Builders of small assembly machines need a compact air-driven parallel gripper, with two fingers and a dust cover, for the end of a robot arm. It handles small turned and moulded parts among dust and fine chips, which must stay out of its moving parts. It must grip under air power from outside and from inside. If the air fails, it should keep a light hold on parts gripped from outside. Users may add 4 mm round position switches, which must fit without brackets.

This is a middle-priced product, made at 4,000 a year. The maker is a precision machine shop that grinds flat and round faces but has no formed grinding wheels. Assembly is by hand.

Existing plates and jaws fix the interfaces. Positions are (across, up) from the centre line, in mm; the air ports face minus across.

| Need | Target or limit |
|---|---|
| Size without jaws | 75 long × 50 × 33 mm at most |
| Mass | 160 g at most |
| Finger travel | 3 mm each, together; gap about 15 mm closed, 21 mm open |
| Grip per finger, both ways | 31 N at 0.5 MPa, 20 mm beyond the cover |
| Payload, held by friction | 0.3 kg |
| Load along the centre line | 98 N on one finger |
| Air | 0.25 to 0.7 MPa, M5 ports |
| Speed | 180 cycles a minute |
| Repeatability | 0.01 mm |
| Rear mounting | 17 mm spigot, 2 long; M4 at (11, −7.5) and (−11, 7.5); 3 mm pin at (11, 6.5) |
| Mounting on either broad face | two M4, or M3 right through, 24 apart, 20.3 from the rear |
| Mounting on the narrow face | two M4, 16 apart, 28 from the rear |
| Jaw screws | two M3 per finger, 4 and 11.5 from the tip |

**Design reasoning**

## Getting 31 N to the jaws

**1. Load cases.** The grip target sets the cylinder. The highest pressure, 0.7 MPa, sets the strength. Payload is the easy case: with friction of 0.2, two fingers at 31 N hold 2 × 31 × 0.2 = 12.4 N, four times the weight of 0.3 kg.

**2. A 16 mm bore.** At 0.5 MPa it opens with 0.5 × 201 = 100 N. With a 7.95 mm rod it closes with 76 N.
- A 12 mm bore gives 57 N. Less the closing spring, that leaves about 23 N per finger before friction, which is too little.
- A 20 mm piston cannot enter from the rear through the 17 mm spigot recess.

**3. Two levers, not a wedge.** One piston drives both fingers, so they stay centred. Each bell crank has arms of 10.6 and 9 mm. A piston stroke of 3.9 mm moves each finger 3.26 mm, and play in the joints takes about 0.24 of it.
- Outward, each finger gets (100 − 17)/2 × 1.18 = 49 N before losses. Inward it gets (76 + 17)/2 × 1.18 = 55 N.
- A wedge of equal travel stands at 40 degrees. With friction of 0.15 it leaves about 37 N before the seals and guide take their share.
- At 0.7 MPa a finger gets 73 N at mid stroke and up to about 78 N at the ends, where the lever ratio rises.

**4. A spring that closes.** A stainless spring of 1 mm wire sits round the rod. It gives 14 N closed and 20 N open, well below the 50 N that the piston makes at 0.25 MPa. With both ports vented it leaves 9 to 12 N per finger, before friction.

## Keeping a long jaw from binding

**5. Crossed rollers.** The grip point lies 28.9 mm ahead of the lever's contact, so 78 N makes 2.25 N m on a finger base only 15.8 mm long.
- A plain slide with friction of 0.15 turns 49 N into 49/(1 + 2 × 0.15 × 28.9/15.8) = 32 N, with nothing left for seals, pivots and cover.
- Balls need arched grooves, and so a formed wheel. A 2.5 mm ball on a flat flank would see about 5,900 MPa, and dents come at about 4,000.
- Rollers of 2.5 × 2.4 mm run in flat V raceways, which we can grind. The worst one takes 2.25 N m / 7.8 mm / 2 rows × √2 = 200 N, or 1,900 MPa on a line 1.65 mm long.

The rollers are picked 0.002 mm larger than their raceways, to take out play.

**6. Five rollers a row, no cage.** Crossed rollers each bear one way. With four, one direction of moment would fall on a pair 2.6 mm apart, and the worst load would triple. A row of five is 4 × 2.6 + 2.5 = 12.9 mm long and has 15.0 mm between its stoppers. It rolls half as far as the finger, 1.63 mm, and has 2.1 mm of room.

**7. Hardened 420 stainless for guide, fingers, levers and shafts.** The finger post is 6.5 × 8 mm. Its weakest section is the cover's groove, 4.9 × 6.4 mm with rounded corners: 78 × 21.5 / 23.9 = 70 MPa before the notch effect.

## A cylinder that opens through its own mounting recess

**8. Body.** It is 6063-T6 aluminium, 39.2 long, 34 wide and 23.6 thick, with a 39 mm head that carries guide and cover. The 17 mm recess continues inward as the cap's seat. A 17 × 1 retaining ring holds the cap against 0.7 × 227 = 159 N. A screwed rear plate would have to share the rear face with the spigot, pin and M4 threads.

The cap's O-ring is squeezed 0.3 mm a side, twice: at the mouth, and as it leaves the ring groove. Each place has a 20 degree lead-in that opens 0.33 mm a side.

**9. Soft stops and air paths.** A urethane bumper behind the piston meets the cap, and a urethane ring on the rod meets the cross wall. The M5 ports feed 1.2 mm drillings that the piston's seal never crosses. A magnet on the piston works switches in four round grooves. There is no wiring in the gripper itself; two air tubes come from an outside valve, and any switch brings its own cable.

## Letting the fingers move through a sealed cover

**10. A folded silicone cover.** Sliding lip seals round the posts would add friction and could carry dust inward. Instead the cover has a 0.6 mm wall, with a bead gripping the body and a collar gripping each finger. Folds beside the collars take the movement. It is moulded near the closed position, where the spring parks the fingers. The price is that opening moves each collar 2.5 mm one way.

## Making

- **Body:** sawn from a T-shaped extrusion, milled, lead-ins turned, hard anodised.
- **Piston:** turned 303 stainless, slotted and reamed; rod ground.
- **Cap:** turned 6061-T6, anodised.
- **Guide and fingers:** milled soft, hardened, then ground. Relief slots in the raceway roots clear the wheel.
- **Levers:** metal injection moulded, hardened, bores ground. At 8,000 a year this avoids milling a stepped fork.
- **Lever shafts:** turned, hardened, centreless ground.
- **Roller stoppers:** stamped from 0.6 mm 301 strip.
- **Bumpers:** injection moulded TPU.
- **Cover:** compression moulded, stripped off its core.
- **Spring:** coiled 304 wire with closed ends.
- **Label:** die-cut polyester film.
- **Bought:** seals, magnet, centre pin, rollers, dowels, retaining ring and screws.

## Assembly and service

1. Fit the rod seal and dowels to the body.
2. Fit magnet, seal, bumpers, centre pin and spring to the piston, and insert it from the rear. A fixture holds it against the spring.
3. Hook each lever's fork over the pin and swing it into the slot. Push in the shafts and lock them with M4 set screws.
4. Put an inner stopper on each finger. Slide the fingers into the guide, feed in the rollers, each turned square to the last, and fit the outer stoppers.
5. Lower this set onto the dowels, with the lever ends in the finger pockets, and fit four M2.5 bolts.
6. Insert the cap with its greased seal, then the retaining ring.
7. Stretch the cover over the fingers, seat its bead and collars, and add the label.
8. Pack the gripper with its printed instructions.

For service, the cover peels off to reach the guide bolts. Once the guide, shafts, levers, retaining ring and cap are out, the piston and its seal leave to the rear. A 1.2 mm hole behind each shaft lets a punch drive it out.

## Check against the brief

| Target | Verdict |
|---|---|
| Size | Met: 67.3 × 45 × 29.6 mm |
| Mass | Met: nominal 130 g; the pieces add up to an estimated 141 g, to be weighed |
| Travel and gap | To be tested: 3.26 − 0.24 = 3.02 mm each leaves only 0.02 mm to spare; gap 14.9 to 20.9 mm. The tolerances of stroke and play must first be added up, and a bumper thinned if they take more |
| Grip 31 N | To be tested: 49 N outward and about 54 N inward at the weakest points of the stroke allow 37% and 43% of losses |
| Payload | Met if the grip is: four times the weight |
| 98 N along the centre line | Met: a push is worse than a pull, as only two rollers in each row bear it; together with the full grip the worst one takes about 270 N, or 2,200 MPa |
| Air range | Met on force: at 0.25 MPa, 30 N remains at full opening; friction to be tested |
| 180 cycles a minute | To be tested; the piston averages 23 mm/s |
| Repeatability | To be tested |
| Hold without air | To be tested: 0.3 kg needs 7.4 N per finger, close to what the spring gives. Near closed that is 8.7 N, which allows only 15% of losses; if friction takes more, the spring must be stiffer, or the buyer must settle for a lighter part |
| Dust and fine chips | To be tested: bead and collars are moulded 0.2 and 0.5 mm a side tighter than their grooves, but the folds pull on them; if a collar lifts, its groove must be deeper |
| Mounting, ports, jaws, switches | Met: 17 × 2 mm recess, 3 mm pin hole, M4 threads, 3.3 mm through holes for M3, M5 ports and M3 jaw threads, all at the brief's positions; 4.15 mm grooves take the 4 mm switches |
| Cost | Not costed: pieces and hand assembly must be priced at 4,000 a year before release |

**A risk that the machine builder must guard against:** Without air, a part gripped from inside is released, and could fall on someone from the moving arm. The printed instructions packed with each gripper warn of this and tell the machine builder to guard the arm, so that a dropped or thrown part can't reach anyone.

**Weak spots I accept:**
- The lead-in leaves about 1.1 mm of plain wall in the 2 mm recess, so a spigot should use the full depth.
- Only 0.6 mm of metal lies between the ring groove and the switch grooves, and 0.2 mm between their lead-ins at the rear face.
- The inner stopper screws of the closed fingers pass within 0.74 mm of each other, so they need low heads.

**Not accepted yet:** The collars' hold at full opening needs a life test.

design.py (build123d, millimetres) builds the pieces and their assembly, and ends with product, the parts list, where each made piece names the folder of its shop programs. Its other words: bodies: what moves as one, the first standing still; joins: how the copies of a body hold; joints: a tree, each at 0 in the pose drawn; flexible: thin and springy; stops: copies that meet at the end of a range; loops: pins that close a linkage; springs: their two ends; order: each copy with the way it comes from, and how far; show: about six seconds of the product at work; stands: false if it is held, hung or bolted down; mounted: what a wall, door or bench holds; along: threaded on before the wire is fixed; bends: pressed aside as the other moves; part_of: the larger machine; yearly: how many are made in a year; spec: the ratings, loads, sizes and flows of such a product; turn: leaves its place by turning; drives: what moves each axis; tools: tool points with their payload.

FILE: design.py
"""Parallel two-finger air gripper with dust cover: 16 bore, double acting, with a spring that assists the closing.

x runs along the bore toward the rear face (x = 0), y is the fingers' travel, and the ports face -y.
A size that ends in _AT is a distance from the rear face toward the fingertips.
"""
from functools import cache
from math import atan, degrees, radians, sin, sqrt, tan

from build123d import *


LENGTH = 67.3
LEAD_IN = 0.3
PITCH = {1.6: 0.35, 2.5: 0.45, 3: 0.5, 4: 0.7, 5: 0.8}
CORE = {1.6: 1.25, 2.5: 2.05, 3: 2.5, 4: 3.3, 5: 4.2}
DRILL_POINT = 140
REAM_STOCK, REAM_ROOM = 0.1, 0.5  # a reamed hole is drilled this much smaller and deeper

# Body
BODY_W, BODY_L, BODY_EDGE = 34, 39.2, 0.4
BODY_T = 23.6
HEAD_W, HEAD_AT, HEAD_R = 39, 35.8, 0.5  # the head that carries guide and cover
BEAD_AT, BEAD_W, BEAD_DEPTH = 36.7, 1.6, 0.6  # groove for the cover's bead
BORE, BORE_END_AT = 16, 23.9
RECESS_D, RECESS_DEPTH, CAP_SEAT_AT = 17, 2, 6.7  # locating recess 17 H9
RING_GROOVE_D, RING_GROOVE_W = 17.8, 1.1  # groove to DIN 472
SEAL_LEAD_L, SEAL_LEAD_ANGLE, SEAL_LEAD_R = 0.9, 20, 0.2  # lead-ins to ISO 3601-2 for the cap's O-ring, with rounded edges
SEAL_LEAD_D = RECESS_D + 2 * SEAL_LEAD_L * tan(radians(SEAL_LEAD_ANGLE))
SEAL_LEADS_AT = (0, RECESS_DEPTH + RING_GROOVE_W)  # the O-ring is squeezed at the mouth, and again as it leaves the ring groove
ROD_HOLE, ROD_ROOM = 8, 8.4
SLOT_AT, SLOT_L, SLOT_W = 28.8, 30.4, 3.2  # slot for the levers
GLAND_W, ROD_GLAND_D, PISTON_GLAND_D, CAP_GLAND_D = 2, 11, 13, 14.6  # seal grooves
CORD = 1.5  # the cap's O-ring, squeezed 20%
CUP_H, CUP_LIP = 1.8, 0.09  # low-friction lip seals on piston and rod; each lip is pressed in by CUP_LIP
ROD_SEAL_AT = 26.8  # leaves 1.9 of wall between the seal's groove and the front bumper
SWITCH_D, SWITCH_MOUTH, SWITCH_L = 4.15, 2.5, 25.2  # 4 mm round auto switches (D-M9) slide in with 0.12 of play after anodising
SWITCH_Y, SWITCH_Z, SWITCH_BORE_L, SWITCH_MOUTH_DEPTH = 6.3, 9.7, 24, 1.8
MOUNT_M, MOUNT_AT, MOUNT_Y, MOUNT_THREAD = 4, 20.3, 12, 9  # M4 from both broad faces; M3 bolts pass through
REAR_SPOTS, REAR_THREAD = [(11, -7.5), (-11, 7.5)], 9  # M4 in the rear face
LOCATOR_SPOT, LOCATOR_D, LOCATOR_DEPTH = (11, 6.5), 3, 3  # pin hole 3 H9
SIDE_AT, SIDE_Z, SIDE_THREAD = 28, 8, 5.5  # M4 in the far narrow face
PORT_M, PORT_THREAD, PORT_Z = 5, 6.4, 6.7
OPEN_PORT_AT, SHUT_PORT_AT = 6.2, 15
PASSAGE_D, PASSAGE_Z, PASSAGE_DEPTH = 1.2, 6, 13  # drillings from the ports to the bore
PORTS = [(OPEN_PORT_AT, -1), (SHUT_PORT_AT, 1)]
PASSAGES = [(OPEN_PORT_AT + 1.25, -1), (SHUT_PORT_AT + 0.5, 1)]  # one clears the cap, the other the piston's seal

# Levers and their shafts
PIVOT_AT, PIVOT_Y = 33.4, 10.6
SET_SCREW_M, SET_SCREW_L, SET_SCREW_SUNK, SET_SCREW_THREAD = 4, 4, 1.8, 6.9
SHAFT_HOLE, SHAFT_D, SHAFT_L, KNOCK_OUT_D = 3, 2.97, 12, 1.2
SHAFT_TAPER_L, SHAFT_TAPER = 0.7, 0.2  # the end passes the unreamed step and seats on the floor
SHAFT_TOP = BODY_T / 2 - SET_SCREW_SUNK - SET_SCREW_L
SHAFT_FLOOR = SET_SCREW_SUNK + SET_SCREW_L + SHAFT_L
LEVER_T, LEVER_ARM, HUB_D, TIP_D, ARM_W, NECK_W, NECK_L = 3, 9, 6, 3, 5.6, 2.2, 1.8
FORK_T, FORK_W, FORK_GAP, FORK_PAST, FORK_ROOM = 1.45, 4.4, 2.1, 1.6, 4.4

# Cap and retaining ring
CAP_D, CAP_L, CAP_EDGE = 16.9, 3.6, 0.2
RING_T, RING_W, RING_LUG_D, RING_EYE_D, RING_OPENING = 1, 1.7, 3.4, 1.7, 24
CAP_AT = RECESS_DEPTH + RING_T  # spring and air hold the cap back on its ring

# Piston group
STROKE = 3.9  # 3.26 at each finger, of which 0.24 is lost in the play of fork, pivot and pocket
POSE = 0.9  # how far the piston stands from closed
PISTON_D, ROD_D, LAND, RIB = 15.9, 7.95, 0.8, 0.8
MAGNET_D, MAGNET_BORE, MAGNET_T, MAGNET_SPLIT, MAGNET_GROOVE_W = 15, 11, 2, 0.5, 2.1
PISTON_L = LAND + GLAND_W + RIB + MAGNET_GROOVE_W + LAND
BUMPER_D, BUMPER_VENT, BUMPER_L, BUMPER_PROUD = 8, 3, 3.1, 1  # the vent lets the air out of the piston's hollow
BARB_D, BARB_W, BARB_PLAY = 8.8, 1, 0.1
FRONT_BUMPER_D, FRONT_BUMPER_BORE, FRONT_BUMPER_T = 11.8, 7.4, 1.5  # snaps into a groove of the rod, and ends the opening stroke
FRONT_GROOVE_W = 1.6
HOLLOW_D, HOLLOW_DEPTH = 6, 9.5
CLOSED_AT = CAP_AT + CAP_L + BUMPER_PROUD
PILOT_D, PILOT_CONE = 12.7, 0.4  # the shoulder behind the front bumper centres the spring
PILOT_END = BORE_END_AT - CLOSED_AT - STROKE - FRONT_BUMPER_T
PIN_D, PIN_L, PIN_PLACE = 2, 6.3, PIVOT_AT - STROKE / 2 - CLOSED_AT  # a stepped punch presses it in until it lies midway
PIN_HOLE = PIN_D - 0.02  # reamed for a press fit in both cheeks
ROD_END, ROD_SLOT_W, ROD_SLOT_DEPTH = PIN_PLACE + 2.5, 3.2, 5.8
SPRING_WIRE, SPRING_D, SPRING_COILS, SPRING_FREE = 1, 15, 2, 18.6  # 14 N closed, 20 N open; it shuts the fingers if the air fails
SPRING_L = BORE_END_AT - CLOSED_AT - POSE - PISTON_L

# Guide
GUIDE_L, GUIDE_W, GUIDE_T, GUIDE_FLOOR, CHANNEL_W = 38, 23.2, 6.8, 2, 10
WAIST_L, WAIST_R, GUIDE_RAIL_W, GUIDE_FLANGE_T = 24, 4.5, 17.2, 3.8  # the rails are lightened between the bolts only
WINDOW_L, WINDOW_W = 9, 4
# At 0.7 MPa, with jaws 20 long, the worst roller takes 200 N and 1,900 MPa; line contact dents at 4,000.
ROLLER_D, ROLLER_L, ROLLER_EDGE, ROLLERS_IN_ROW, ROLLER_PITCH = 2.5, 2.4, 0.2, 5, 2.6
RACE_AT, RACE_Z = 43.8, 4.8
PRELOAD = 0.002  # each finger's rollers are picked in steps of 0.001 to be this much larger than their raceways
RACE_APEX = (ROLLER_D - PRELOAD) / sqrt(2)
RELIEF_W, RELIEF_DEPTH = 0.8, 1.7  # a slot in each raceway's root clears the rollers' edges and the grinding wheel
RACE_MOUTH_D = 3.6  # lead-in at the guide's ends
ROOT_R = 0.5  # inside corners of the hardened pieces
BOLT_M, BOLT_L, BOLT_Y, BOLT_Z, BOLT_HOLE, BOLT_THREAD = 2.5, 12, 14.7, 9.3, 2.8, 6
BOLT_HEAD = (4.5, 1.85)  # low heads sit on the full height of the rails, and stay 1 clear of the cover's folds
DOWEL_D, DOWEL_L, DOWEL_DEPTH, DOWEL_SPOTS = 2, 6, 3.6, [(5, 9), (-5, -9)]
DOWEL_HOLE, DOWEL_HOLE_DEPTH = 2.1, 2.75

# Fingers
MID_GAP, POST_W, POST_H, POST_EDGE, TIP_EDGE = 17.9, 6.5, 8, 0.2, 0.15  # with the levers' play taken up, the gap is 14.9 closed and 20.9 open
JAW_M, JAW_LEAD_IN, JAW_HOLES_AT = 3, 0.15, (LENGTH - 4, LENGTH - 11.5)  # M3 for the user's jaws
POST_Y = (MID_GAP + POST_W) / 2 - PIVOT_Y
BASE_L, BASE_W, BASE_AT, BASE_END_AT = 15.8, 9.3, 41.4, 46.3  # the roller rows reach neither stopper within the stroke
POCKET_W, POCKET_L, POCKET_R, POCKET_DEPTH = 3.1, 4.6, 0.8, 3.1
COLLAR_AT, COLLAR_W, COLLAR_DEPTH, COLLAR_R = 49.8, 1.5, 0.8, 1  # groove for the cover
STOPPER_T, STOPPER_W, STOPPER_HOLE, STOPPER_R = 0.6, 3.3, 1.7, 0.5
STOPPER_TIP = 6  # 0.4 clear of the guide's flanks
KEYWAY_W, KEYWAY_DEPTH = 3.4, 0.4  # a slot across each end of the base keeps its stopper from turning
RACE_L = BASE_L - 2 * KEYWAY_DEPTH
STOPPER_M, STOPPER_SCREW_L, STOPPER_HEAD, STOPPER_THREAD = 1.6, 3, (2.8, 0.5), 3  # low heads keep the closed fingers clear of each other

# Dust cover
COVER_FRONT_AT, COVER_W, COVER_H = 51.3, 45, 29.6
SEAM_W, SEAM_PROUD = 0.3, 0.1
LIP, SKIRT, BAND, HOOD = (40.6, 25, 1), (41.8, 26, 1.4), (COVER_W - 2 * SEAM_PROUD, 28.8, 1.8), (44.4, 28.2, 1.5)  # width, height, corner
SKIRT_AT, SLOPE_AT, BAND_AT, HOOD_AT, HOOD_EDGE = 37, 39.3, 42.6, 44.4, 0.8
PAD_W, FOLD_W, FOLD_DEPTH, FOLD_SIDE_DEPTH, FOLD_KNEE, FOLD_EDGE = 10.4, 2.2, 1.8, 1.4, 1.5, 0.4
APEX_AT, APEX_W, APEX_DEPTH = 43.2, 0.8, 0.5
COVER_RIB_W, COVER_RIB_AT, COVER_RIB_PROUD = 3.2, 42.2, 0.4
COVER_WALL, COLLAR_RIM, BEAD_PLAY = 0.6, 1, 0.05
BEAD_GRIP, COLLAR_GRIP = 0.2, 0.5  # bead and collars are moulded this much tighter than their grooves, and stay in them as the folds pull
LABEL_L, LABEL_W, LABEL_T, LABEL_R, LABEL_AT = 23, 6, 0.1, 0.5, 14.6

AXIS_Z = COVER_H / 2
LEVER_ANGLE = degrees(atan((POSE - STROKE / 2) / PIVOT_Y))
LEVER_SWING = degrees(atan(STROKE / 2 / PIVOT_Y))
FINGER_SHIFT = LEVER_ARM * sin(radians(LEVER_ANGLE))
FINGER_TRAVEL = 2 * LEVER_ARM * sin(radians(LEVER_SWING))
FINGER_Y = PIVOT_Y + FINGER_SHIFT
ROW_SHIFT = -FINGER_SHIFT / 2  # a roller row lies midway in its finger at mid stroke, and rolls half as far as the finger
PAD_Y = FINGER_Y + POST_Y
SIDES = (1, -1)


def across(at):
    """The plane square to the bore at that distance from the rear face: y across, z up."""
    return Plane.YZ.offset(-at)


def mouth(origin, normal):
    """The place of a hole in a face with that outward normal."""
    return Plane(origin, z_dir=normal).location


def point_length(d):
    return d / 2 / tan(radians(DRILL_POINT / 2))


def core_depth(m, thread):
    """How deep the full diameter of a tap drill goes."""
    return round(thread + 1.5 * PITCH[m] + 0.1, 1)


def bored(steps, lead_in=LEAD_IN, point=True):
    """The room of a stepped hole from z = 0 down: (diameter, depth) of each step."""
    radius = steps[0][0] / 2
    outline, top = [(0, 0)] + [(radius + lead_in, 0)] * bool(lead_in), lead_in
    for d, depth in steps:
        outline += [(d / 2, -top), (d / 2, -depth)]
        top = depth
    outline.append((0, -top - point * point_length(steps[-1][0])))
    with BuildPart() as room:
        with BuildSketch(Plane.XZ):
            Polygon(*outline[::-1], align=None)
        revolve(axis=Axis.Z)
    return room.part


def tapped(m, thread, lead_in=0.2, point=True):
    return bored([(m, thread), (CORE[m], core_depth(m, thread))], lead_in, point)


def reamed(d, depth):
    """The steps of a blind hole that is reamed to that depth."""
    return [(d, depth), (d - REAM_STOCK, depth + REAM_ROOM)]


def make_body():
    with BuildPart() as body:
        with BuildSketch() as outline:
            Rectangle(BODY_L, BODY_W, align=(Align.MAX, Align.CENTER))
            with Locations((-HEAD_AT, 0)):
                Rectangle(BODY_L - HEAD_AT, HEAD_W, align=(Align.MAX, Align.CENTER))
            fillet(outline.vertices().group_by(Axis.X)[1], HEAD_R)
        extrude(amount=BODY_T / 2, both=True)
        chamfer(body.faces().filter_by(Axis.Z).edges(), BODY_EDGE)
        with BuildSketch(across(BEAD_AT)):
            Rectangle(HEAD_W + 1, BODY_T + 1)
            Rectangle(HEAD_W - 2 * BEAD_DEPTH, BODY_T - 2 * BEAD_DEPTH, mode=Mode.SUBTRACT)
        extrude(amount=-BEAD_W, mode=Mode.SUBTRACT)

        # Cylinder: recess, ring groove, cap seat with its lead-ins, bore, rod hole with its seal groove
        with Locations(mouth((0, 0, 0), (1, 0, 0))):
            add(bored([(RECESS_D, CAP_SEAT_AT)], 0, False), mode=Mode.SUBTRACT)
        with Locations(mouth((-CAP_SEAT_AT, 0, 0), (1, 0, 0))):
            add(bored([(BORE, BORE_END_AT - CAP_SEAT_AT)], 0.2, False), mode=Mode.SUBTRACT)
        with Locations(mouth((-BORE_END_AT, 0, 0), (1, 0, 0))):
            add(bored([(ROD_HOLE, SLOT_AT - BORE_END_AT)], point=False), mode=Mode.SUBTRACT)
        with BuildSketch(across(RECESS_DEPTH)):
            Circle(RING_GROOVE_D / 2)
        extrude(amount=-RING_GROOVE_W, mode=Mode.SUBTRACT)
        with Locations([mouth((-at, 0, 0), (1, 0, 0)) for at in SEAL_LEADS_AT]):
            Cone(RECESS_D / 2, SEAL_LEAD_D / 2, SEAL_LEAD_L, align=(Align.CENTER, Align.CENTER, Align.MAX), mode=Mode.SUBTRACT)
        seat_end, _, recess_end, rim = body.edges(Select.LAST).filter_by(GeomType.CIRCLE).group_by(Axis.X)
        fillet(seat_end + recess_end + rim, SEAL_LEAD_R)
        with BuildSketch(across(ROD_SEAL_AT)):
            Circle(ROD_GLAND_D / 2)
        extrude(amount=GLAND_W / 2, both=True, mode=Mode.SUBTRACT)

        # Front: room for the rod's end and the levers, guide bolts, dowels
        with BuildSketch(across(SLOT_AT)):
            SlotOverall(SLOT_L, SLOT_W)
            Circle(ROD_ROOM / 2)
        extrude(amount=SLOT_AT - BODY_L, mode=Mode.SUBTRACT)
        with Locations([mouth((-BODY_L, a * BOLT_Y, b * BOLT_Z), (-1, 0, 0)) for a in SIDES for b in SIDES]):
            add(tapped(BOLT_M, BOLT_THREAD), mode=Mode.SUBTRACT)
        with Locations([mouth((-BODY_L, y, z), (-1, 0, 0)) for y, z in DOWEL_SPOTS]):
            add(bored(reamed(DOWEL_D, DOWEL_DEPTH), point=False), mode=Mode.SUBTRACT)

        # Broad faces: switch grooves, mounting threads, lever shaft holes
        with Locations([mouth((0, a * SWITCH_Y, b * SWITCH_Z), (1, 0, 0)) for a in SIDES for b in SIDES]):
            add(bored([(SWITCH_D, SWITCH_BORE_L)]), mode=Mode.SUBTRACT)
        for side in SIDES:
            with BuildSketch(Plane.XY.offset(side * BODY_T / 2)):
                with GridLocations(0, 2 * SWITCH_Y, 1, 2):
                    SlotOverall(2 * SWITCH_L, SWITCH_MOUTH)
            extrude(amount=-side * SWITCH_MOUTH_DEPTH, mode=Mode.SUBTRACT)
        with Locations([mouth((-MOUNT_AT, a * MOUNT_Y, b * BODY_T / 2), (0, 0, b)) for a in SIDES for b in SIDES]):
            add(bored([(MOUNT_M, MOUNT_THREAD), (CORE[MOUNT_M], BODY_T / 2)], point=False), mode=Mode.SUBTRACT)
        shaft_hole = bored([(SET_SCREW_M, SET_SCREW_THREAD), (CORE[SET_SCREW_M], core_depth(SET_SCREW_M, SET_SCREW_THREAD)),
                            *reamed(SHAFT_HOLE, SHAFT_FLOOR - REAM_ROOM), (KNOCK_OUT_D, BODY_T)], point=False)
        with Locations([(-PIVOT_AT, side * PIVOT_Y, BODY_T / 2) for side in SIDES]):
            add(shaft_hole, mode=Mode.SUBTRACT)

        # Rear face and far narrow face: mounting threads and pin hole
        with Locations([mouth((0, y, z), (1, 0, 0)) for y, z in REAR_SPOTS]):
            add(tapped(MOUNT_M, REAR_THREAD), mode=Mode.SUBTRACT)
        with Locations(mouth((0, *LOCATOR_SPOT), (1, 0, 0))):
            add(bored(reamed(LOCATOR_D, LOCATOR_DEPTH), point=False), mode=Mode.SUBTRACT)
        with Locations([mouth((-SIDE_AT, BODY_W / 2, side * SIDE_Z), (0, 1, 0)) for side in SIDES]):
            add(tapped(MOUNT_M, SIDE_THREAD), mode=Mode.SUBTRACT)

        # Ports and their drillings
        with Locations([mouth((-at, -BODY_W / 2, side * PORT_Z), (0, -1, 0)) for at, side in PORTS]):
            add(tapped(PORT_M, PORT_THREAD, 0.1, False), mode=Mode.SUBTRACT)
        with Locations([mouth((-at, -BODY_W / 2, side * PASSAGE_Z), (0, -1, 0)) for at, side in PASSAGES]):
            add(bored([(PASSAGE_D, PASSAGE_DEPTH)], 0), mode=Mode.SUBTRACT)
    return body.part


def make_piston():
    """Piston and rod in one, along z from its rear face."""
    with BuildPart() as piston:
        for d, length in ((PISTON_D, LAND + GLAND_W + RIB), (MAGNET_D, PISTON_L), (PILOT_D, PILOT_END)):
            Cylinder(d / 2, length, align=(Align.CENTER, Align.CENTER, Align.MIN))
        chamfer(piston.edges().group_by(Axis.Z)[-1], PILOT_CONE)
        Cylinder(ROD_D / 2, ROD_END, align=(Align.CENTER, Align.CENTER, Align.MIN))
        chamfer(piston.edges().group_by(Axis.Z)[-1], 2 * LEAD_IN)
        chamfer(piston.edges().group_by(Axis.Z)[0], LEAD_IN)
        for start, width, root in ((LAND, GLAND_W, PISTON_GLAND_D), (LAND + GLAND_W + RIB, MAGNET_GROOVE_W, MAGNET_BORE),
                                   (PILOT_END, FRONT_GROOVE_W, FRONT_BUMPER_BORE)):
            with BuildSketch(Plane.XY.offset(start)):
                Circle(BORE / 2)
                Circle(root / 2, mode=Mode.SUBTRACT)
            extrude(amount=width, mode=Mode.SUBTRACT)
        with Locations(mouth((0, 0, 0), (0, 0, -1))):
            seat = BUMPER_L - BUMPER_PROUD
            add(bored([(BUMPER_D, seat - BARB_W - BARB_PLAY), (BARB_D + BARB_PLAY, seat), (HOLLOW_D, HOLLOW_DEPTH)]), mode=Mode.SUBTRACT)
        with Locations((0, 0, ROD_END)):
            Box(ROD_SLOT_W, BORE, 2 * ROD_SLOT_DEPTH, mode=Mode.SUBTRACT)
        with Locations(mouth((ROD_D / 2, 0, PIN_PLACE), (1, 0, 0))):
            add(bored([(PIN_HOLE, BORE)], point=False), mode=Mode.SUBTRACT)
    return piston.part


def make_lever(bore=SHAFT_HOLE):
    """Bell crank about z: the round end points to -x, the fork to -y. The fork is half as thick, so that two levers pass each other."""
    neck = LEVER_ARM - NECK_L
    with BuildPart() as lever:
        with BuildSketch() as outline:
            Circle(HUB_D / 2)
            Polygon((0, ARM_W / 2), (-neck, NECK_W / 2), (-LEVER_ARM, NECK_W / 2), (-LEVER_ARM, -NECK_W / 2),
                    (-neck, -NECK_W / 2), (0, -ARM_W / 2), align=None)
            with Locations((-LEVER_ARM, 0)):
                Circle(TIP_D / 2)
            Rectangle(FORK_W, PIVOT_Y + FORK_PAST, align=(Align.CENTER, Align.MAX))
            with Locations((0, -PIVOT_Y - FORK_PAST)):
                SlotOverall(2 * (FORK_PAST + FORK_GAP / 2 + LEAD_IN), FORK_GAP, rotation=90, mode=Mode.SUBTRACT)
            fillet(outline.vertices().group_by(Axis.Y)[0], 0.4)
            fillet(min(outline.vertices(), key=lambda v: v.distance_to((-FORK_W / 2, -ARM_W / 2, 0))), 1.5)
            Circle(bore / 2, mode=Mode.SUBTRACT)
        extrude(amount=LEVER_T / 2, both=True)
        with Locations((0, FORK_ROOM - PIVOT_Y, FORK_T - LEVER_T / 2)):
            Box(HUB_D, PIVOT_Y, LEVER_T, align=(Align.CENTER, Align.MAX, Align.MIN), mode=Mode.SUBTRACT)
    return lever.part


def make_pin(d, length, end):
    with BuildPart() as pin:
        Cylinder(d / 2, length, align=(Align.CENTER, Align.CENTER, Align.MIN))
        chamfer(pin.edges().filter_by(GeomType.CIRCLE), end)
    return pin.part


def make_lever_shaft():
    radius = SHAFT_D / 2
    with BuildPart() as shaft:
        with BuildSketch(Plane.XZ):
            Polygon((0, 0), (radius - SHAFT_TAPER, 0), (radius, SHAFT_TAPER_L), (radius, SHAFT_L - SHAFT_TAPER_L),
                    (radius - SHAFT_TAPER, SHAFT_L), (0, SHAFT_L), align=None)
        revolve(axis=Axis.Z)
    return shaft.part


def raceways(into):
    """Both V raceways across y, about the roller line at x = 0: into is 1 in the guide's walls, -1 in a finger's base."""
    with BuildSketch(Plane.XZ) as races:
        for side in SIDES:
            way, shoulder = side * into, RACE_APEX - RELIEF_W / 2
            half = [(RACE_APEX, 0), (RELIEF_W / 2, shoulder), (RELIEF_W / 2, RELIEF_DEPTH)]
            Polygon(*[(way * x, side * RACE_Z + way * z) for x, z in half + [(-x, z) for x, z in half[::-1]]], align=None)
    return races.sketch


def make_guide():
    """Channel along y, about the roller line at x = 0."""
    seat = RACE_AT - BODY_L
    with BuildPart() as guide:
        with BuildSketch(Plane.XZ) as section:
            with Locations((seat, 0)):
                Rectangle(GUIDE_T, GUIDE_W, align=(Align.MAX, Align.CENTER))
            with Locations((seat - GUIDE_FLOOR, 0)):
                Rectangle(GUIDE_T, CHANNEL_W, align=(Align.MAX, Align.CENTER), mode=Mode.SUBTRACT)
            fillet(section.vertices().group_by(Axis.X)[1], ROOT_R)
        extrude(amount=GUIDE_L / 2, both=True)
        extrude(raceways(1), amount=GUIDE_L / 2, both=True, mode=Mode.SUBTRACT)
        with Locations([mouth((0, end * GUIDE_L / 2, side * RACE_Z), (0, end, 0)) for end in SIDES for side in SIDES]):
            Cone(0, RACE_MOUTH_D / 2, RACE_MOUTH_D / 2, align=(Align.CENTER, Align.CENTER, Align.MAX), mode=Mode.SUBTRACT)
        with BuildPart(mode=Mode.SUBTRACT) as waists:
            with BuildSketch(Plane.YZ.offset(seat - GUIDE_FLANGE_T)):
                with GridLocations(0, GUIDE_RAIL_W + GUIDE_W / 2, 1, 2):
                    RectangleRounded(WAIST_L, GUIDE_W / 2, WAIST_R)
            extrude(amount=-GUIDE_T)
            fillet(waists.edges().group_by(Axis.X)[-1], ROOT_R)
        with BuildSketch(Plane.YZ.offset(seat)):
            with GridLocations(2 * PIVOT_Y, 0, 2, 1):
                SlotOverall(WINDOW_L, WINDOW_W)
            with GridLocations(2 * BOLT_Y, 2 * BOLT_Z, 2, 2):
                Circle(BOLT_HOLE / 2)
        extrude(amount=-GUIDE_T, mode=Mode.SUBTRACT)
        with Locations([mouth((seat, y, z), (1, 0, 0)) for y, z in DOWEL_SPOTS]):
            add(bored([(DOWEL_HOLE, DOWEL_HOLE_DEPTH)], point=False), mode=Mode.SUBTRACT)
    return guide.part


def make_finger():
    """Slide base and post in one, about the middle of its raceways; the post lies toward +y."""
    with BuildPart() as finger:
        with BuildSketch(across(BASE_AT - RACE_AT)):
            Rectangle(BASE_L, BASE_W + 1)
        extrude(amount=BASE_AT - BASE_END_AT)
        with BuildSketch(across(BASE_END_AT - RACE_AT)):
            with Locations((POST_Y, 0)):
                RectangleRounded(POST_W, POST_H, POST_EDGE)
        extrude(amount=BASE_END_AT - LENGTH)
        chamfer(finger.edges().group_by(Axis.X)[0], TIP_EDGE)
        fillet(finger.faces().filter_by(Axis.X).sort_by(Axis.X)[1].inner_wires()[0].edges(), ROOT_R)
        Box(LENGTH, BASE_L, BASE_W, mode=Mode.INTERSECT)
        with BuildSketch(across(COLLAR_AT - RACE_AT)):
            with Locations((POST_Y, 0)):
                Rectangle(POST_W + 1, POST_H + 1)
                RectangleRounded(POST_W - 2 * COLLAR_DEPTH, POST_H - 2 * COLLAR_DEPTH, COLLAR_R, mode=Mode.SUBTRACT)
        extrude(amount=-COLLAR_W, mode=Mode.SUBTRACT)
        extrude(raceways(-1), amount=BASE_L / 2, both=True, mode=Mode.SUBTRACT)
        with BuildSketch(across(BASE_AT - RACE_AT)):
            RectangleRounded(POCKET_W, POCKET_L, POCKET_R)
        extrude(amount=-POCKET_DEPTH, mode=Mode.SUBTRACT)
        chamfer(finger.faces().sort_by(Axis.X)[-1].inner_wires()[0].edges(), LEAD_IN)
        with BuildSketch():
            with GridLocations(0, RACE_L + KEYWAY_W, 1, 2):
                Rectangle(KEYWAY_W, KEYWAY_W)
        extrude(amount=BASE_W, both=True, mode=Mode.SUBTRACT)
        with Locations([mouth((RACE_AT - at, POST_Y + side * POST_W / 2, 0), (0, side, 0)) for at in JAW_HOLES_AT for side in SIDES]):
            add(bored([(JAW_M, POST_W / 2)], JAW_LEAD_IN, False), mode=Mode.SUBTRACT)
        with Locations([mouth((0, side * RACE_L / 2, 0), (0, side, 0)) for side in SIDES]):
            add(tapped(STOPPER_M, STOPPER_THREAD, 0.1), mode=Mode.SUBTRACT)
    return finger.part


def stopper_corners():
    """The stopper's outline with the radius at each corner; its tips reach into the guide's raceways."""
    half = [(STOPPER_W / 2, STOPPER_TIP - STOPPER_W / 2), (0, STOPPER_TIP), (-STOPPER_W / 2, STOPPER_TIP - STOPPER_W / 2)]
    return [(side * x, side * y, STOPPER_R) for side in SIDES for x, y in half]


def make_roller_stopper():
    with BuildPart() as stopper:
        with BuildSketch() as outline:
            Polygon(*[(x, y) for x, y, _ in stopper_corners()], align=None)
            fillet(outline.vertices(), STOPPER_R)
            Circle(STOPPER_HOLE / 2, mode=Mode.SUBTRACT)
        extrude(amount=STOPPER_T)
    return stopper.part


def make_cap():
    with BuildPart() as cap:
        Cylinder(CAP_D / 2, CAP_L, align=(Align.CENTER, Align.CENTER, Align.MIN))
        chamfer(cap.edges().filter_by(GeomType.CIRCLE), CAP_EDGE)
        with BuildSketch(Plane.XY.offset(CAP_L / 2)):
            Circle(RECESS_D / 2)
            Circle(CAP_GLAND_D / 2, mode=Mode.SUBTRACT)
        extrude(amount=GLAND_W / 2, both=True, mode=Mode.SUBTRACT)
    return cap.part


def make_ring(d, bore, length):
    with BuildPart() as ring:
        with BuildSketch():
            Circle(d / 2)
            Circle(bore / 2, mode=Mode.SUBTRACT)
        extrude(amount=length)
    return ring.part


def make_spring():
    return make_ring(SPRING_D, SPRING_D - 2 * SPRING_WIRE, SPRING_L)


def make_bumper():
    """A ring with a barb at its hidden end."""
    with BuildPart() as bumper:
        add(make_ring(BUMPER_D, BUMPER_VENT, BUMPER_L))
        with Locations((0, 0, BUMPER_L - BARB_W)):
            add(make_ring(BARB_D, BUMPER_VENT, BARB_W))
    return bumper.part


def make_front_bumper():
    return make_ring(FRONT_BUMPER_D, FRONT_BUMPER_BORE, FRONT_BUMPER_T)


def make_magnet():
    """Split, so that it opens over the piston's land."""
    with BuildPart() as magnet:
        add(make_ring(MAGNET_D, MAGNET_BORE, MAGNET_T))
        Box(MAGNET_D, MAGNET_SPLIT, 2 * MAGNET_T, align=(Align.MIN, Align.CENTER, Align.CENTER), mode=Mode.SUBTRACT)
    return magnet.part


def make_label():
    with BuildPart() as label:
        with BuildSketch():
            RectangleRounded(LABEL_L, LABEL_W, LABEL_R)
        extrude(amount=LABEL_T)
    return label.part


def cover_section(at, size, inset=0):
    width, height, corner = size
    with BuildSketch(across(at)) as section:
        RectangleRounded(width - 2 * inset, height - 2 * inset, max(corner - inset, 0.3))
    return section.sketch


def cover_folds(grow):
    """The four folds: a trough down the front that runs on over top and bottom, in a V round each finger's pad."""
    front, top = -COVER_FRONT_AT, HOOD[1] / 2
    inner, outer, knee = PAD_W / 2, PAD_W / 2 + FOLD_W, FOLD_KNEE - COVER_FRONT_AT
    half = [(-APEX_AT, APEX_W / 2), (knee, outer), (front - 1, outer), (front - 1, inner), (knee, inner)]
    floor = [(-APEX_AT + 1, top - APEX_DEPTH - grow), (front + FOLD_DEPTH + grow, top - FOLD_SIDE_DEPTH - grow)]
    with BuildPart() as folds:
        with BuildSketch() as plan:
            with Locations([(0, side * PAD_Y) for side in SIDES]):
                Polygon(*half, (-APEX_AT - APEX_W, 0), *[(x, -y) for x, y in half[::-1]], align=None)
            _, knees, tips, ends = plan.vertices().group_by(Axis.X)
            for corners, radius in ((knees, 1.5), (tips, 0.7), (ends, 0.7)):
                fillet(plan.vertices().filter_by(lambda v: abs(v.X - corners[0].X) < 0.001), radius)
            if grow:
                offset(amount=grow)
        extrude(amount=COVER_H, both=True)
        with BuildSketch(Plane.XZ):
            Polygon(*floor, *[(x, -z) for x, z in floor[::-1]], align=None)
        extrude(amount=COVER_W, both=True, mode=Mode.SUBTRACT)
    return folds.part


def cover_rib():
    """The rib between the pads, over top, front and bottom."""
    half = [(-SLOPE_AT - 1, SKIRT[1] / 2 - COVER_WALL), (-COVER_RIB_AT, COVER_H / 2), (-COVER_FRONT_AT - COVER_RIB_PROUD, COVER_H / 2)]
    with BuildPart() as rib:
        with BuildSketch(Plane.XZ) as outline:
            Polygon(*half, *[(x, -z) for x, z in half[::-1]], align=None)
            fillet(outline.vertices().group_by(Axis.X)[0] + outline.vertices().group_by(Axis.X)[1], 2 * HOOD_EDGE)
        extrude(amount=COVER_RIB_W / 2, both=True)
        fillet([e for e in rib.faces().filter_by(Axis.Y).edges() if e.center().X < -SLOPE_AT - 1.1], HOOD_EDGE)
    return rib.part


def cover_seam():
    """The outline of the mould's seam: along the narrow sides, across the front and through the folds."""
    front = -COVER_FRONT_AT - SEAM_PROUD
    half = [(-SKIRT_AT, SKIRT[0] / 2 + SEAM_PROUD), (-SLOPE_AT, SKIRT[0] / 2 + SEAM_PROUD), (-BAND_AT, COVER_W / 2),
            (-HOOD_AT, COVER_W / 2), (-HOOD_AT, HOOD[0] / 2 + SEAM_PROUD), (front, HOOD[0] / 2 + SEAM_PROUD)]
    with BuildSketch() as seam:
        Polygon(*half, *[(x, -y) for x, y in half[::-1]], align=None)
        fillet(seam.vertices().group_by(Axis.X)[0], HOOD_EDGE + SEAM_PROUD)
        with Locations([(front, side * PAD_Y) for side in SIDES]):
            with GridLocations(0, PAD_W + FOLD_W, 1, 2):
                Rectangle(2 * FOLD_DEPTH, FOLD_W - 2 * SEAM_PROUD, mode=Mode.SUBTRACT)
            fillet(seam.vertices(Select.LAST).group_by(Axis.X)[0], FOLD_EDGE + SEAM_PROUD)
            Rectangle(2 * COLLAR_W, POST_W + COLLAR_RIM, mode=Mode.SUBTRACT)
    return seam.sketch


@cache
def cover_skin():
    """The cover's outside as one solid: hood with its folds, band, slope, skirt and lip."""
    with BuildPart() as skin:
        extrude(cover_section(BAND_AT, HOOD), amount=BAND_AT - COVER_FRONT_AT)
        fillet(skin.edges().group_by(Axis.X)[0], HOOD_EDGE)
        hood = skin.part.shell()
        add(cover_folds(0), mode=Mode.SUBTRACT)
        fillet([edge for edge in skin.edges(Select.NEW) if hood.distance_to(edge @ 0.5) < 0.001], FOLD_EDGE)
        with BuildPart():
            extrude(cover_section(BAND_AT, BAND), amount=BAND_AT - HOOD_AT)
            add(cover_folds(FOLD_EDGE + 0.05), mode=Mode.SUBTRACT)
        loft([cover_section(SLOPE_AT, SKIRT), cover_section(BAND_AT, BAND)], ruled=True)
        extrude(cover_section(SKIRT_AT, SKIRT), amount=SKIRT_AT - SLOPE_AT)
        extrude(cover_section(HEAD_AT, LIP), amount=HEAD_AT - SKIRT_AT)
        add(cover_rib())
        extrude(cover_seam(), amount=SEAM_W / 2, both=True)
    return skin.part


@cache
def cover_room():
    """The cover's inside, with its openings for the body's head and the fingers; it runs on 1 past each."""
    head, bead, collar = (HEAD_W, BODY_T, 0.3), BEAD_DEPTH + BEAD_GRIP, COLLAR_DEPTH + COLLAR_GRIP
    with BuildPart() as room:
        extrude(cover_section(BAND_AT, HOOD, COVER_WALL), amount=BAND_AT - COVER_FRONT_AT + COVER_WALL)
        loft([cover_section(SLOPE_AT, head), cover_section(BAND_AT, HOOD, COVER_WALL)], ruled=True)
        extrude(cover_section(SLOPE_AT, head), amount=SLOPE_AT - HEAD_AT + 1)
        add(cover_folds(COVER_WALL), mode=Mode.SUBTRACT)
        with BuildSketch(across(BEAD_AT + BEAD_PLAY)):  # bead
            Rectangle(COVER_W, COVER_H)
            Rectangle(HEAD_W - 2 * bead, BODY_T - 2 * bead, mode=Mode.SUBTRACT)
        extrude(amount=2 * BEAD_PLAY - BEAD_W, mode=Mode.SUBTRACT)
        with BuildSketch(across(COLLAR_AT + BEAD_PLAY)):  # collars
            with GridLocations(2 * PAD_Y, 0, 2, 1):
                Rectangle(PAD_W + COVER_WALL, POST_H + 2 * COLLAR_RIM)
        extrude(amount=-COLLAR_W, mode=Mode.SUBTRACT)
        with BuildSketch(across(COLLAR_AT)):
            with GridLocations(2 * PAD_Y, 0, 2, 1):
                RectangleRounded(POST_W - 2 * collar, POST_H - 2 * collar, COLLAR_R - COLLAR_GRIP)
        extrude(amount=-COLLAR_W - 1)
    return room.part


def make_dust_cover():
    with BuildPart() as cover:
        add(cover_skin())
        add(cover_room(), mode=Mode.SUBTRACT)
    return cover.part


def make_cap_seal():
    """The O-ring as it sits, squeezed between cap and body."""
    with BuildPart() as ring:
        Torus((CAP_GLAND_D + RECESS_D) / 4, CORD / 2)
    return ring.part


def make_u_cup(inside, outside):
    """A lip seal between those two diameters, about its middle."""
    middle, half = (inside + outside) / 4, (outside - inside) / 4
    side = [(half - 0.15, CUP_H / 2), (half + CUP_LIP, 0.3 - CUP_H / 2), (half - 0.1, -CUP_H / 2), (half - 0.35, -CUP_H / 2), (0.15, 0.1)]
    with BuildPart() as cup:
        with BuildSketch(Plane.XZ):
            Polygon(*[(middle - r, z) for r, z in side], *[(middle + r, z) for r, z in side[::-1]], align=None)
        revolve(axis=Axis.Z)
    return cup.part


def make_piston_seal():
    """A waisted seal, about its middle: one narrow crown runs on the bore, and seals toward both ports."""
    middle, half = (PISTON_GLAND_D + BORE) / 4, (BORE - PISTON_GLAND_D) / 4
    side = [(half + CUP_LIP, 0.1), (half - 0.35, CUP_H / 2), (0.2, CUP_H / 2), (0, CUP_H / 2 - 0.2)]
    side += [(-r, z) for r, z in side[-2::-1]]
    with BuildPart() as seal:
        with BuildSketch(Plane.XZ):
            Polygon(*[(middle + r, z) for r, z in side], *[(middle + r, -z) for r, z in side[::-1]], align=None)
        revolve(axis=Axis.Z)
    return seal.part


def make_retaining_ring():
    """DIN 472 17 x 1, as it sits in its groove."""
    outside = RING_GROOVE_D / 2
    with BuildPart() as ring:
        with BuildSketch():
            Circle(outside)
            with Locations((0.3, 0)):
                Circle(outside - RING_W + 0.3, mode=Mode.SUBTRACT)
            Polygon((0, 0), (RING_GROOVE_D, -RING_GROOVE_D * tan(radians(RING_OPENING))),
                    (RING_GROOVE_D, RING_GROOVE_D * tan(radians(RING_OPENING))), align=None, mode=Mode.SUBTRACT)
            with PolarLocations(outside - RING_LUG_D / 2 - 0.4, 2, -RING_OPENING, 4 * RING_OPENING):
                Circle(RING_LUG_D / 2)
                Circle(RING_EYE_D / 2, mode=Mode.SUBTRACT)
        extrude(amount=RING_T)
    return ring.part


def make_screw(m, length, head=None, key=None, pan=False):
    """A screw with its shank toward -z. head: (diameter, height), or none on a set screw; key: its socket, or a cross recess in a pan head."""
    top = head[1] if head else 0
    with BuildPart() as screw:
        Cylinder(m / 2, length, align=(Align.CENTER, Align.CENTER, Align.MAX))
        chamfer(screw.edges().group_by(Axis.Z)[0], 0.12 * m)
        if head:
            Cylinder(head[0] / 2, top, align=(Align.CENTER, Align.CENTER, Align.MIN))
            fillet(screw.edges().group_by(Axis.Z)[-1], (0.55 if pan else 0.1) * top)
        with BuildSketch(Plane.XY.offset(top)):
            if pan:
                Rectangle(m, m / 4)
                Rectangle(m / 4, m)
            else:
                RegularPolygon(key / 2, 6, major_radius=False)
        extrude(amount=-0.9 * top if pan else -0.45 * m, mode=Mode.SUBTRACT)
    return screw.part


def forward(at):
    """The place of a round piece on the bore's axis, with its z toward the fingers and its x up."""
    return Plane((-at, 0, AXIS_Z), x_dir=(0, 0, 1), z_dir=(-1, 0, 0)).location


def spot(at, y=0, z=0):
    return [-at, y, AXIS_Z + z]

PISTON_AT = CLOSED_AT + POSE
BOLT_SEAT_AT = BODY_L + GUIDE_T

if __name__ == "__main__":
    on_axis = Pos(0, 0, AXIS_Z)
    flipped = [on_axis, on_axis * Rot(180, 0, 0)]
    fingers = [place * Pos(-RACE_AT, FINGER_Y, 0) for place in flipped]
    ends = [place * Plane((0, end * RACE_L / 2, 0), x_dir=(1, 0, 0), z_dir=(0, end, 0)).location for place in fingers for end in (-1, 1)]
    crossed = [Pos(0, ROW_SHIFT + (k - (ROLLERS_IN_ROW - 1) / 2) * ROLLER_PITCH, side * RACE_Z) * Rot(0, side * (-1) ** k * 45, 0)
               * Pos(0, 0, -ROLLER_L / 2) for k in range(ROLLERS_IN_ROW) for side in SIDES]
    lever, shaft, finger, stopper = make_lever(), make_lever_shaft(), make_finger(), make_roller_stopper()
    roller = make_pin(ROLLER_D, ROLLER_L, ROLLER_EDGE)
    dowel, set_screw = make_pin(DOWEL_D, DOWEL_L, 0.2), make_screw(SET_SCREW_M, SET_SCREW_L, key=2)
    bolt, stopper_screw = make_screw(BOLT_M, BOLT_L, BOLT_HEAD, 2), make_screw(STOPPER_M, STOPPER_SCREW_L, STOPPER_HEAD, pan=True)
    assembly = Compound(children=[
        on_axis * make_body(),  # Body-1
        forward(ROD_SEAL_AT) * make_u_cup(ROD_D, ROD_GLAND_D),  # Rod seal-1
        forward(PISTON_AT) * make_piston(),  # Piston-1
        forward(PISTON_AT + LAND + GLAND_W / 2) * make_piston_seal(),  # Piston seal-1
        forward(PISTON_AT + LAND + GLAND_W + RIB) * make_magnet(),  # Magnet-1
        forward(PISTON_AT - BUMPER_PROUD) * make_bumper(),  # Bumper-1
        forward(PISTON_AT + PILOT_END) * make_front_bumper(),  # Front bumper-1
        Pos(*spot(PISTON_AT + PIN_PLACE, 0, -PIN_L / 2)) * make_pin(PIN_D, PIN_L, 0.2),  # Centre pin-1
        forward(PISTON_AT + PISTON_L) * make_spring(),  # Spring-1
        forward(CAP_AT) * make_cap(),  # Cap-1
        forward(CAP_AT + CAP_L / 2) * make_cap_seal(),  # Cap seal-1
        forward(RECESS_DEPTH) * make_retaining_ring(),  # Retaining ring-1
        *[place * Pos(-PIVOT_AT, PIVOT_Y, 0) * Rot(0, 0, -LEVER_ANGLE) * lever for place in flipped],  # Lever
        *[Pos(*spot(PIVOT_AT, side * PIVOT_Y, SHAFT_TOP - SHAFT_L)) * shaft for side in SIDES],  # Lever shaft
        *[Pos(*spot(PIVOT_AT, side * PIVOT_Y, SHAFT_TOP + SET_SCREW_L)) * set_screw for side in SIDES],  # Set screw
        *[mouth(spot(BODY_L - DOWEL_DEPTH, y, z), (-1, 0, 0)) * dowel for y, z in DOWEL_SPOTS],  # Dowel
        Pos(*spot(RACE_AT)) * make_guide(),  # Guide-1
        *[mouth(spot(BOLT_SEAT_AT, a * BOLT_Y, b * BOLT_Z), (-1, 0, 0)) * bolt for a in SIDES for b in SIDES],  # Guide bolt
        *[place * finger for place in fingers],  # Finger
        *[place * seat * roller for place in fingers for seat in crossed],  # Roller
        *[place * stopper for place in ends],  # Roller stopper
        *[place * Pos(0, 0, STOPPER_T) * stopper_screw for place in ends],  # Stopper screw
        on_axis * make_dust_cover(),  # Dust cover-1
        Pos(*spot(LABEL_AT, 0, BODY_T / 2)) * make_label(),  # Label-1
    ])


def copies(name, first, last):
    return [f"{name}-{k}" for k in range(first, last + 1)]


def thread(male, m, start, end):
    return {"male": male, "d": m, "pitch": PITCH[m], "from": list(start), "to": list(end)}


def finger_steps(k, side):
    """Finger k slides into its end of the guide with its inner stopper on; the picked rollers and the outer stopper follow."""
    out, rollers = [0, side, 0], copies("Roller", 2 * ROLLERS_IN_ROW * (k - 1) + 1, 2 * ROLLERS_IN_ROW * k)
    return [{"group": f"finger {k}", "steps": [
                {"put": [f"Finger-{k}"]},
                {"put": [f"Roller stopper-{2 * k - 1}"], "from": [0, -side, 0], "travel": 6},
                {"put": [f"Stopper screw-{2 * k - 1}"], "from": [0, -side, 0], "travel": 6}]},
            {"put": [f"@finger {k}"], "from": out, "travel": 22},
            *[{"put": rollers[n:n + 2], "from": out, "travel": 20} for n in range(0, len(rollers), 2)],
            {"put": [f"Roller stopper-{2 * k}"], "from": out, "travel": 8},
            {"put": [f"Stopper screw-{2 * k}"], "from": out, "travel": 8}]


FRONT, REAR, UP = [-1, 0, 0], [1, 0, 0], [0, 0, 1]
PIN_SPOT = spot(PISTON_AT + PIN_PLACE)
TIP_AT = PIVOT_AT + sqrt(LEVER_ARM ** 2 - FINGER_SHIFT ** 2)
CLOSED, OPEN = -POSE, round(STROKE - POSE, 2)
HANDS = [(1, "far", 1), (2, "near", -1)]

product = {
    "name": "Parallel two-finger air gripper with dust cover, 16 bore, double acting with closing spring (MHZJ2-16)",
    "yearly": 4000,
    "pieces": {
        "Body": {"folder": "body", "material": "aluminium 6063-T6", "finish": "#e4e5e7 anodised aluminium"},
        "Piston": {"folder": "piston", "material": "stainless steel 303", "finish": "stainless steel"},
        "Bumper": {"folder": "bumper", "material": "TPU", "finish": "#c9902e plastic"},
        "Front bumper": {"folder": "front_bumper", "material": "TPU", "finish": "#c9902e plastic"},
        "Spring": {"folder": "spring", "material": "stainless steel 304", "finish": "stainless steel"},
        "Cap": {"folder": "cap", "material": "aluminium 6061-T6", "finish": "clear anodised aluminium"},
        "Lever": {"folder": "lever", "material": "stainless steel 420", "finish": "stainless steel"},
        "Lever shaft": {"folder": "lever_shaft", "material": "stainless steel 420", "finish": "stainless steel"},
        "Guide": {"folder": "guide", "material": "stainless steel 420", "finish": "stainless steel"},
        "Finger": {"folder": "finger", "material": "stainless steel 420", "finish": "stainless steel"},
        "Roller stopper": {"folder": "roller_stopper", "material": "stainless spring steel 301", "finish": "stainless steel"},
        "Dust cover": {"folder": "dust_cover", "material": "silicone", "finish": "#dfe0e2 translucent silicone"},
        "Label": {"folder": "label", "material": "PET", "finish": "#fafafa plastic"},
        "Rod seal": {"bought": "pneumatic U-cup rod seal 8 x 11 x 1.8, greased", "material": "rubber NBR", "finish": "black rubber", "grams": 0.1},
        "Piston seal": {"bought": "pneumatic low-friction double-acting piston seal 16 x 13 x 1.8, greased", "material": "rubber NBR", "finish": "black rubber", "grams": 0.1},
        "Cap seal": {"bought": "ORING 14x1.5", "material": "rubber NBR"},
        "Magnet": {"bought": "split magnetic rubber ring 15 x 11 x 2", "material": "rubber NBR", "finish": "#3b3029 rubber", "grams": 0.6},
        "Centre pin": {"bought": "needle roller DIN 5402 2 x 6.3 G2", "material": "bearing steel 100Cr6", "finish": "steel", "grams": 0.2},
        "Retaining ring": {"bought": "internal retaining ring (circlip) DIN 472 17 x 1", "material": "spring steel", "finish": "nickel",
                           "grams": 0.6, "flexible": True},
        "Set screw": {"bought": "ISO4026 M4x4", "finish": "blackened steel"},
        "Dowel": {"bought": "ISO2338 2x6"},
        "Guide bolt": {"bought": "low head socket cap screw DIN 7984 M2.5 x 12", "material": "bolt steel 23MnB4", "finish": "blackened steel",
                       "grams": 0.6, "threads": [thread(True, BOLT_M, (0, 0, 0), (0, 0, -BOLT_L))]},
        "Roller": {"bought": "cylindrical roller 2.5 x 2.4 for crossed-roller ways, graded in steps of 0.001", "material": "bearing steel 100Cr6",
                   "finish": "steel", "grams": 0.09},
        "Stopper screw": {"bought": "miniature pan head screw JCIS 10-70 No. 0 type 2, M1.6 x 3", "material": "stainless steel 304",
                          "finish": "stainless steel", "grams": 0.07, "threads": [thread(True, STOPPER_M, (0, 0, 0), (0, 0, -STOPPER_SCREW_L))]},
    },
    "bodies": {
        "frame": ["Body-1"],
        "piston": ["Piston-1", "Piston seal-1", "Magnet-1", "Bumper-1", "Front bumper-1", "Centre pin-1"],
        **{f"{hand} lever": [f"Lever-{k}"] for k, hand, _ in HANDS},
        **{f"{hand} finger": [f"Finger-{k}", *copies("Roller stopper", 2 * k - 1, 2 * k), *copies("Stopper screw", 2 * k - 1, 2 * k),
                              *copies("Roller", 2 * ROLLERS_IN_ROW * (k - 1) + 1, 2 * ROLLERS_IN_ROW * k)] for k, hand, _ in HANDS},
    },
    # The dowels are a transition fit, and shut in between body and guide
    "joins": [["Bumper-1", "Piston-1", "snap"], ["Retaining ring-1", "Body-1", "snap"], ["Dust cover-1", "Body-1", "snap"],
              ["Front bumper-1", "Piston-1", "snap"], ["Centre pin-1", "Piston-1", "press"], ["Label-1", "Body-1", "glue"]],
    "joints": [
        {"name": "piston", "type": "slide", "on": "frame", "moves": "piston", "at": spot(PISTON_AT), "axis": FRONT, "range": [CLOSED, OPEN]},
        *[{"name": f"{hand} lever", "type": "hinge", "on": "frame", "moves": f"{hand} lever", "at": spot(PIVOT_AT, side * PIVOT_Y),
           "axis": [0, 0, -side], "range": [-LEVER_SWING - LEVER_ANGLE, LEVER_SWING - LEVER_ANGLE]} for _, hand, side in HANDS],
        *[{"name": f"{hand} finger", "type": "slide", "on": "frame", "moves": f"{hand} finger", "at": spot(RACE_AT, side * FINGER_Y),
           "axis": [0, side, 0], "range": [-FINGER_TRAVEL / 2 - FINGER_SHIFT, FINGER_TRAVEL / 2 - FINGER_SHIFT]} for _, hand, side in HANDS],
    ],
    "loops": [
        *[{"between": [f"{hand} lever", "piston"], "type": "slot", "at": PIN_SPOT, "axis": UP,
           "along": [STROKE / 2 - POSE, -side * PIVOT_Y, 0]} for _, hand, side in HANDS],
        *[{"between": [f"{hand} finger", f"{hand} lever"], "type": "slot", "at": spot(TIP_AT, side * FINGER_Y), "axis": UP,
           "along": FRONT} for _, hand, side in HANDS],
    ],
    "stops": [{"joint": "piston", "at": CLOSED, "between": ["Bumper-1", "Cap-1"]},
              {"joint": "piston", "at": OPEN, "between": ["Front bumper-1", "Body-1"]}],
    "springs": [{"copy": "Spring-1", "from": ["piston", spot(PISTON_AT + PISTON_L)], "to": ["frame", spot(BORE_END_AT)]}],
    "bends": [["Dust cover-1", "Finger-1"], ["Dust cover-1", "Finger-2"]],
    # Supply: air at 0.25 to 0.7 MPa from an outside 5/2 valve; the rear port (O) opens the fingers, the front port (S) shuts them.
    # There is no wire, board or brake. Before spring and friction the piston opens with 100 N at 0.5 MPa and 140 N at 0.7 MPa,
    # and shuts with 76 and 106 N. With the spring, and before friction, each finger grips at 0.5 MPa with 49 N outward and 55 N inward.
    # The speed is the mean at 180 cycles a minute.
    "drives": [{"joint": "piston", "by": ["Body-1", "Piston-1"], "rated": 100, "peak": 140, "speed": 23, "brake": False}],
    # The rated grip point, 20 out from the cover, lies on the jaws that the user screws on
    "tools": [{"on": "Finger-2", "at": spot(COVER_FRONT_AT + 20, -PAD_Y), "payload_kg": 0.3}],
    # A fixture holds the piston against its spring from when it goes in until the retaining ring is seated
    "order": [
        {"put": ["Body-1"]},
        {"put": ["Rod seal-1"], "from": FRONT, "travel": 18},
        {"put": copies("Dowel", 1, 2), "from": FRONT, "travel": 8},
        {"group": "piston group", "steps": [
            {"put": ["Piston-1"]},
            {"put": ["Magnet-1"], "from": FRONT, "travel": 26},
            {"put": ["Piston seal-1"], "from": REAR, "travel": 6},
            {"put": ["Bumper-1"], "from": REAR, "travel": 6},
            {"put": ["Front bumper-1"], "from": FRONT, "travel": 18},
            {"put": ["Centre pin-1"], "from": UP, "travel": 12},
            {"put": ["Spring-1"], "from": FRONT, "travel": 24}]},
        {"put": ["@piston group"], "from": REAR, "travel": 38},
        *[{"put": [f"Lever-{k}"], "turn": {"at": PIN_SPOT, "axis": [0, 0, side], "angle": 45},
           "path": [[-3, side * 2.6, 0], [-14, 0, 0]]} for k, _, side in HANDS],
        {"put": copies("Lever shaft", 1, 2), "from": UP, "travel": 20},
        {"put": copies("Set screw", 1, 2), "from": UP, "travel": 6},
        {"group": "finger set", "steps": [{"put": ["Guide-1"]}, *finger_steps(1, 1), *finger_steps(2, -1)]},
        {"put": ["@finger set"], "from": FRONT, "travel": 10},
        {"put": copies("Guide bolt", 1, 4), "from": FRONT, "travel": 14},
        {"group": "cap group", "steps": [{"put": ["Cap-1"]}, {"put": ["Cap seal-1"], "from": REAR, "travel": 5}]},
        {"put": ["@cap group"], "from": REAR, "travel": 10},
        {"put": ["Retaining ring-1"], "from": REAR, "travel": 6},
        {"put": ["Dust cover-1"], "from": FRONT, "travel": 35},
        {"put": ["Label-1"], "from": UP, "travel": 5},
    ],
    "show": [{"move": {"piston": CLOSED}, "seconds": 0.6}, {"move": {"piston": OPEN}, "seconds": 1.2},
             {"move": {"piston": CLOSED}, "seconds": 1.2}, {"move": {"piston": OPEN}, "seconds": 0.6},
             {"move": {"piston": CLOSED}, "seconds": 0.6}, {"move": {"piston": OPEN}, "seconds": 0.8}, {"move": {"piston": 0}, "seconds": 1}],
    "stands": False, "mounted": ["Body-1"], "part_of": "robot arm",
    "spec": {
        "size": [LENGTH, COVER_W, COVER_H], "grams": 130,
        "mates": [["Body-1", "M5"], ["Body-1", "M4"], ["Finger-1", "M3"], ["Finger-2", "M3"]],
        "work": [{"drive": "piston", "by": "fluid", "out": "near finger", "travel": 3, "newtons": 2 * 31, "rated": 100.5}],
        # 91 N at a fingertip bends it as much as the 73 N of 0.7 MPa does at the grip point, inside or outside; 98 N is the allowed load along the bore
        "loads": [{"in": "Cap-1", "bar": 7},
                  *[{"on": f"Finger-{k}", "newtons": 91, "way": [0, -way * side, 0], "at": spot(LENGTH - 1, side * (PAD_Y + way * POST_W / 2))}
                    for k, _, side in HANDS for way in SIDES],
                  {"on": "Finger-2", "newtons": 98, "way": FRONT, "at": spot(LENGTH, -PAD_Y)}],
        "flows": [{"of": "air", "bar": 7, "in": spot(OPEN_PORT_AT, 1 - BODY_W / 2, -PORT_Z), "out": spot(CAP_SEAT_AT + 0.8, 6), "bore": 1},
                  {"of": "air", "bar": 7, "in": spot(SHUT_PORT_AT, 1 - BODY_W / 2, PORT_Z), "out": spot(BORE_END_AT - 1, 5.2), "bore": 1}],
    },
}
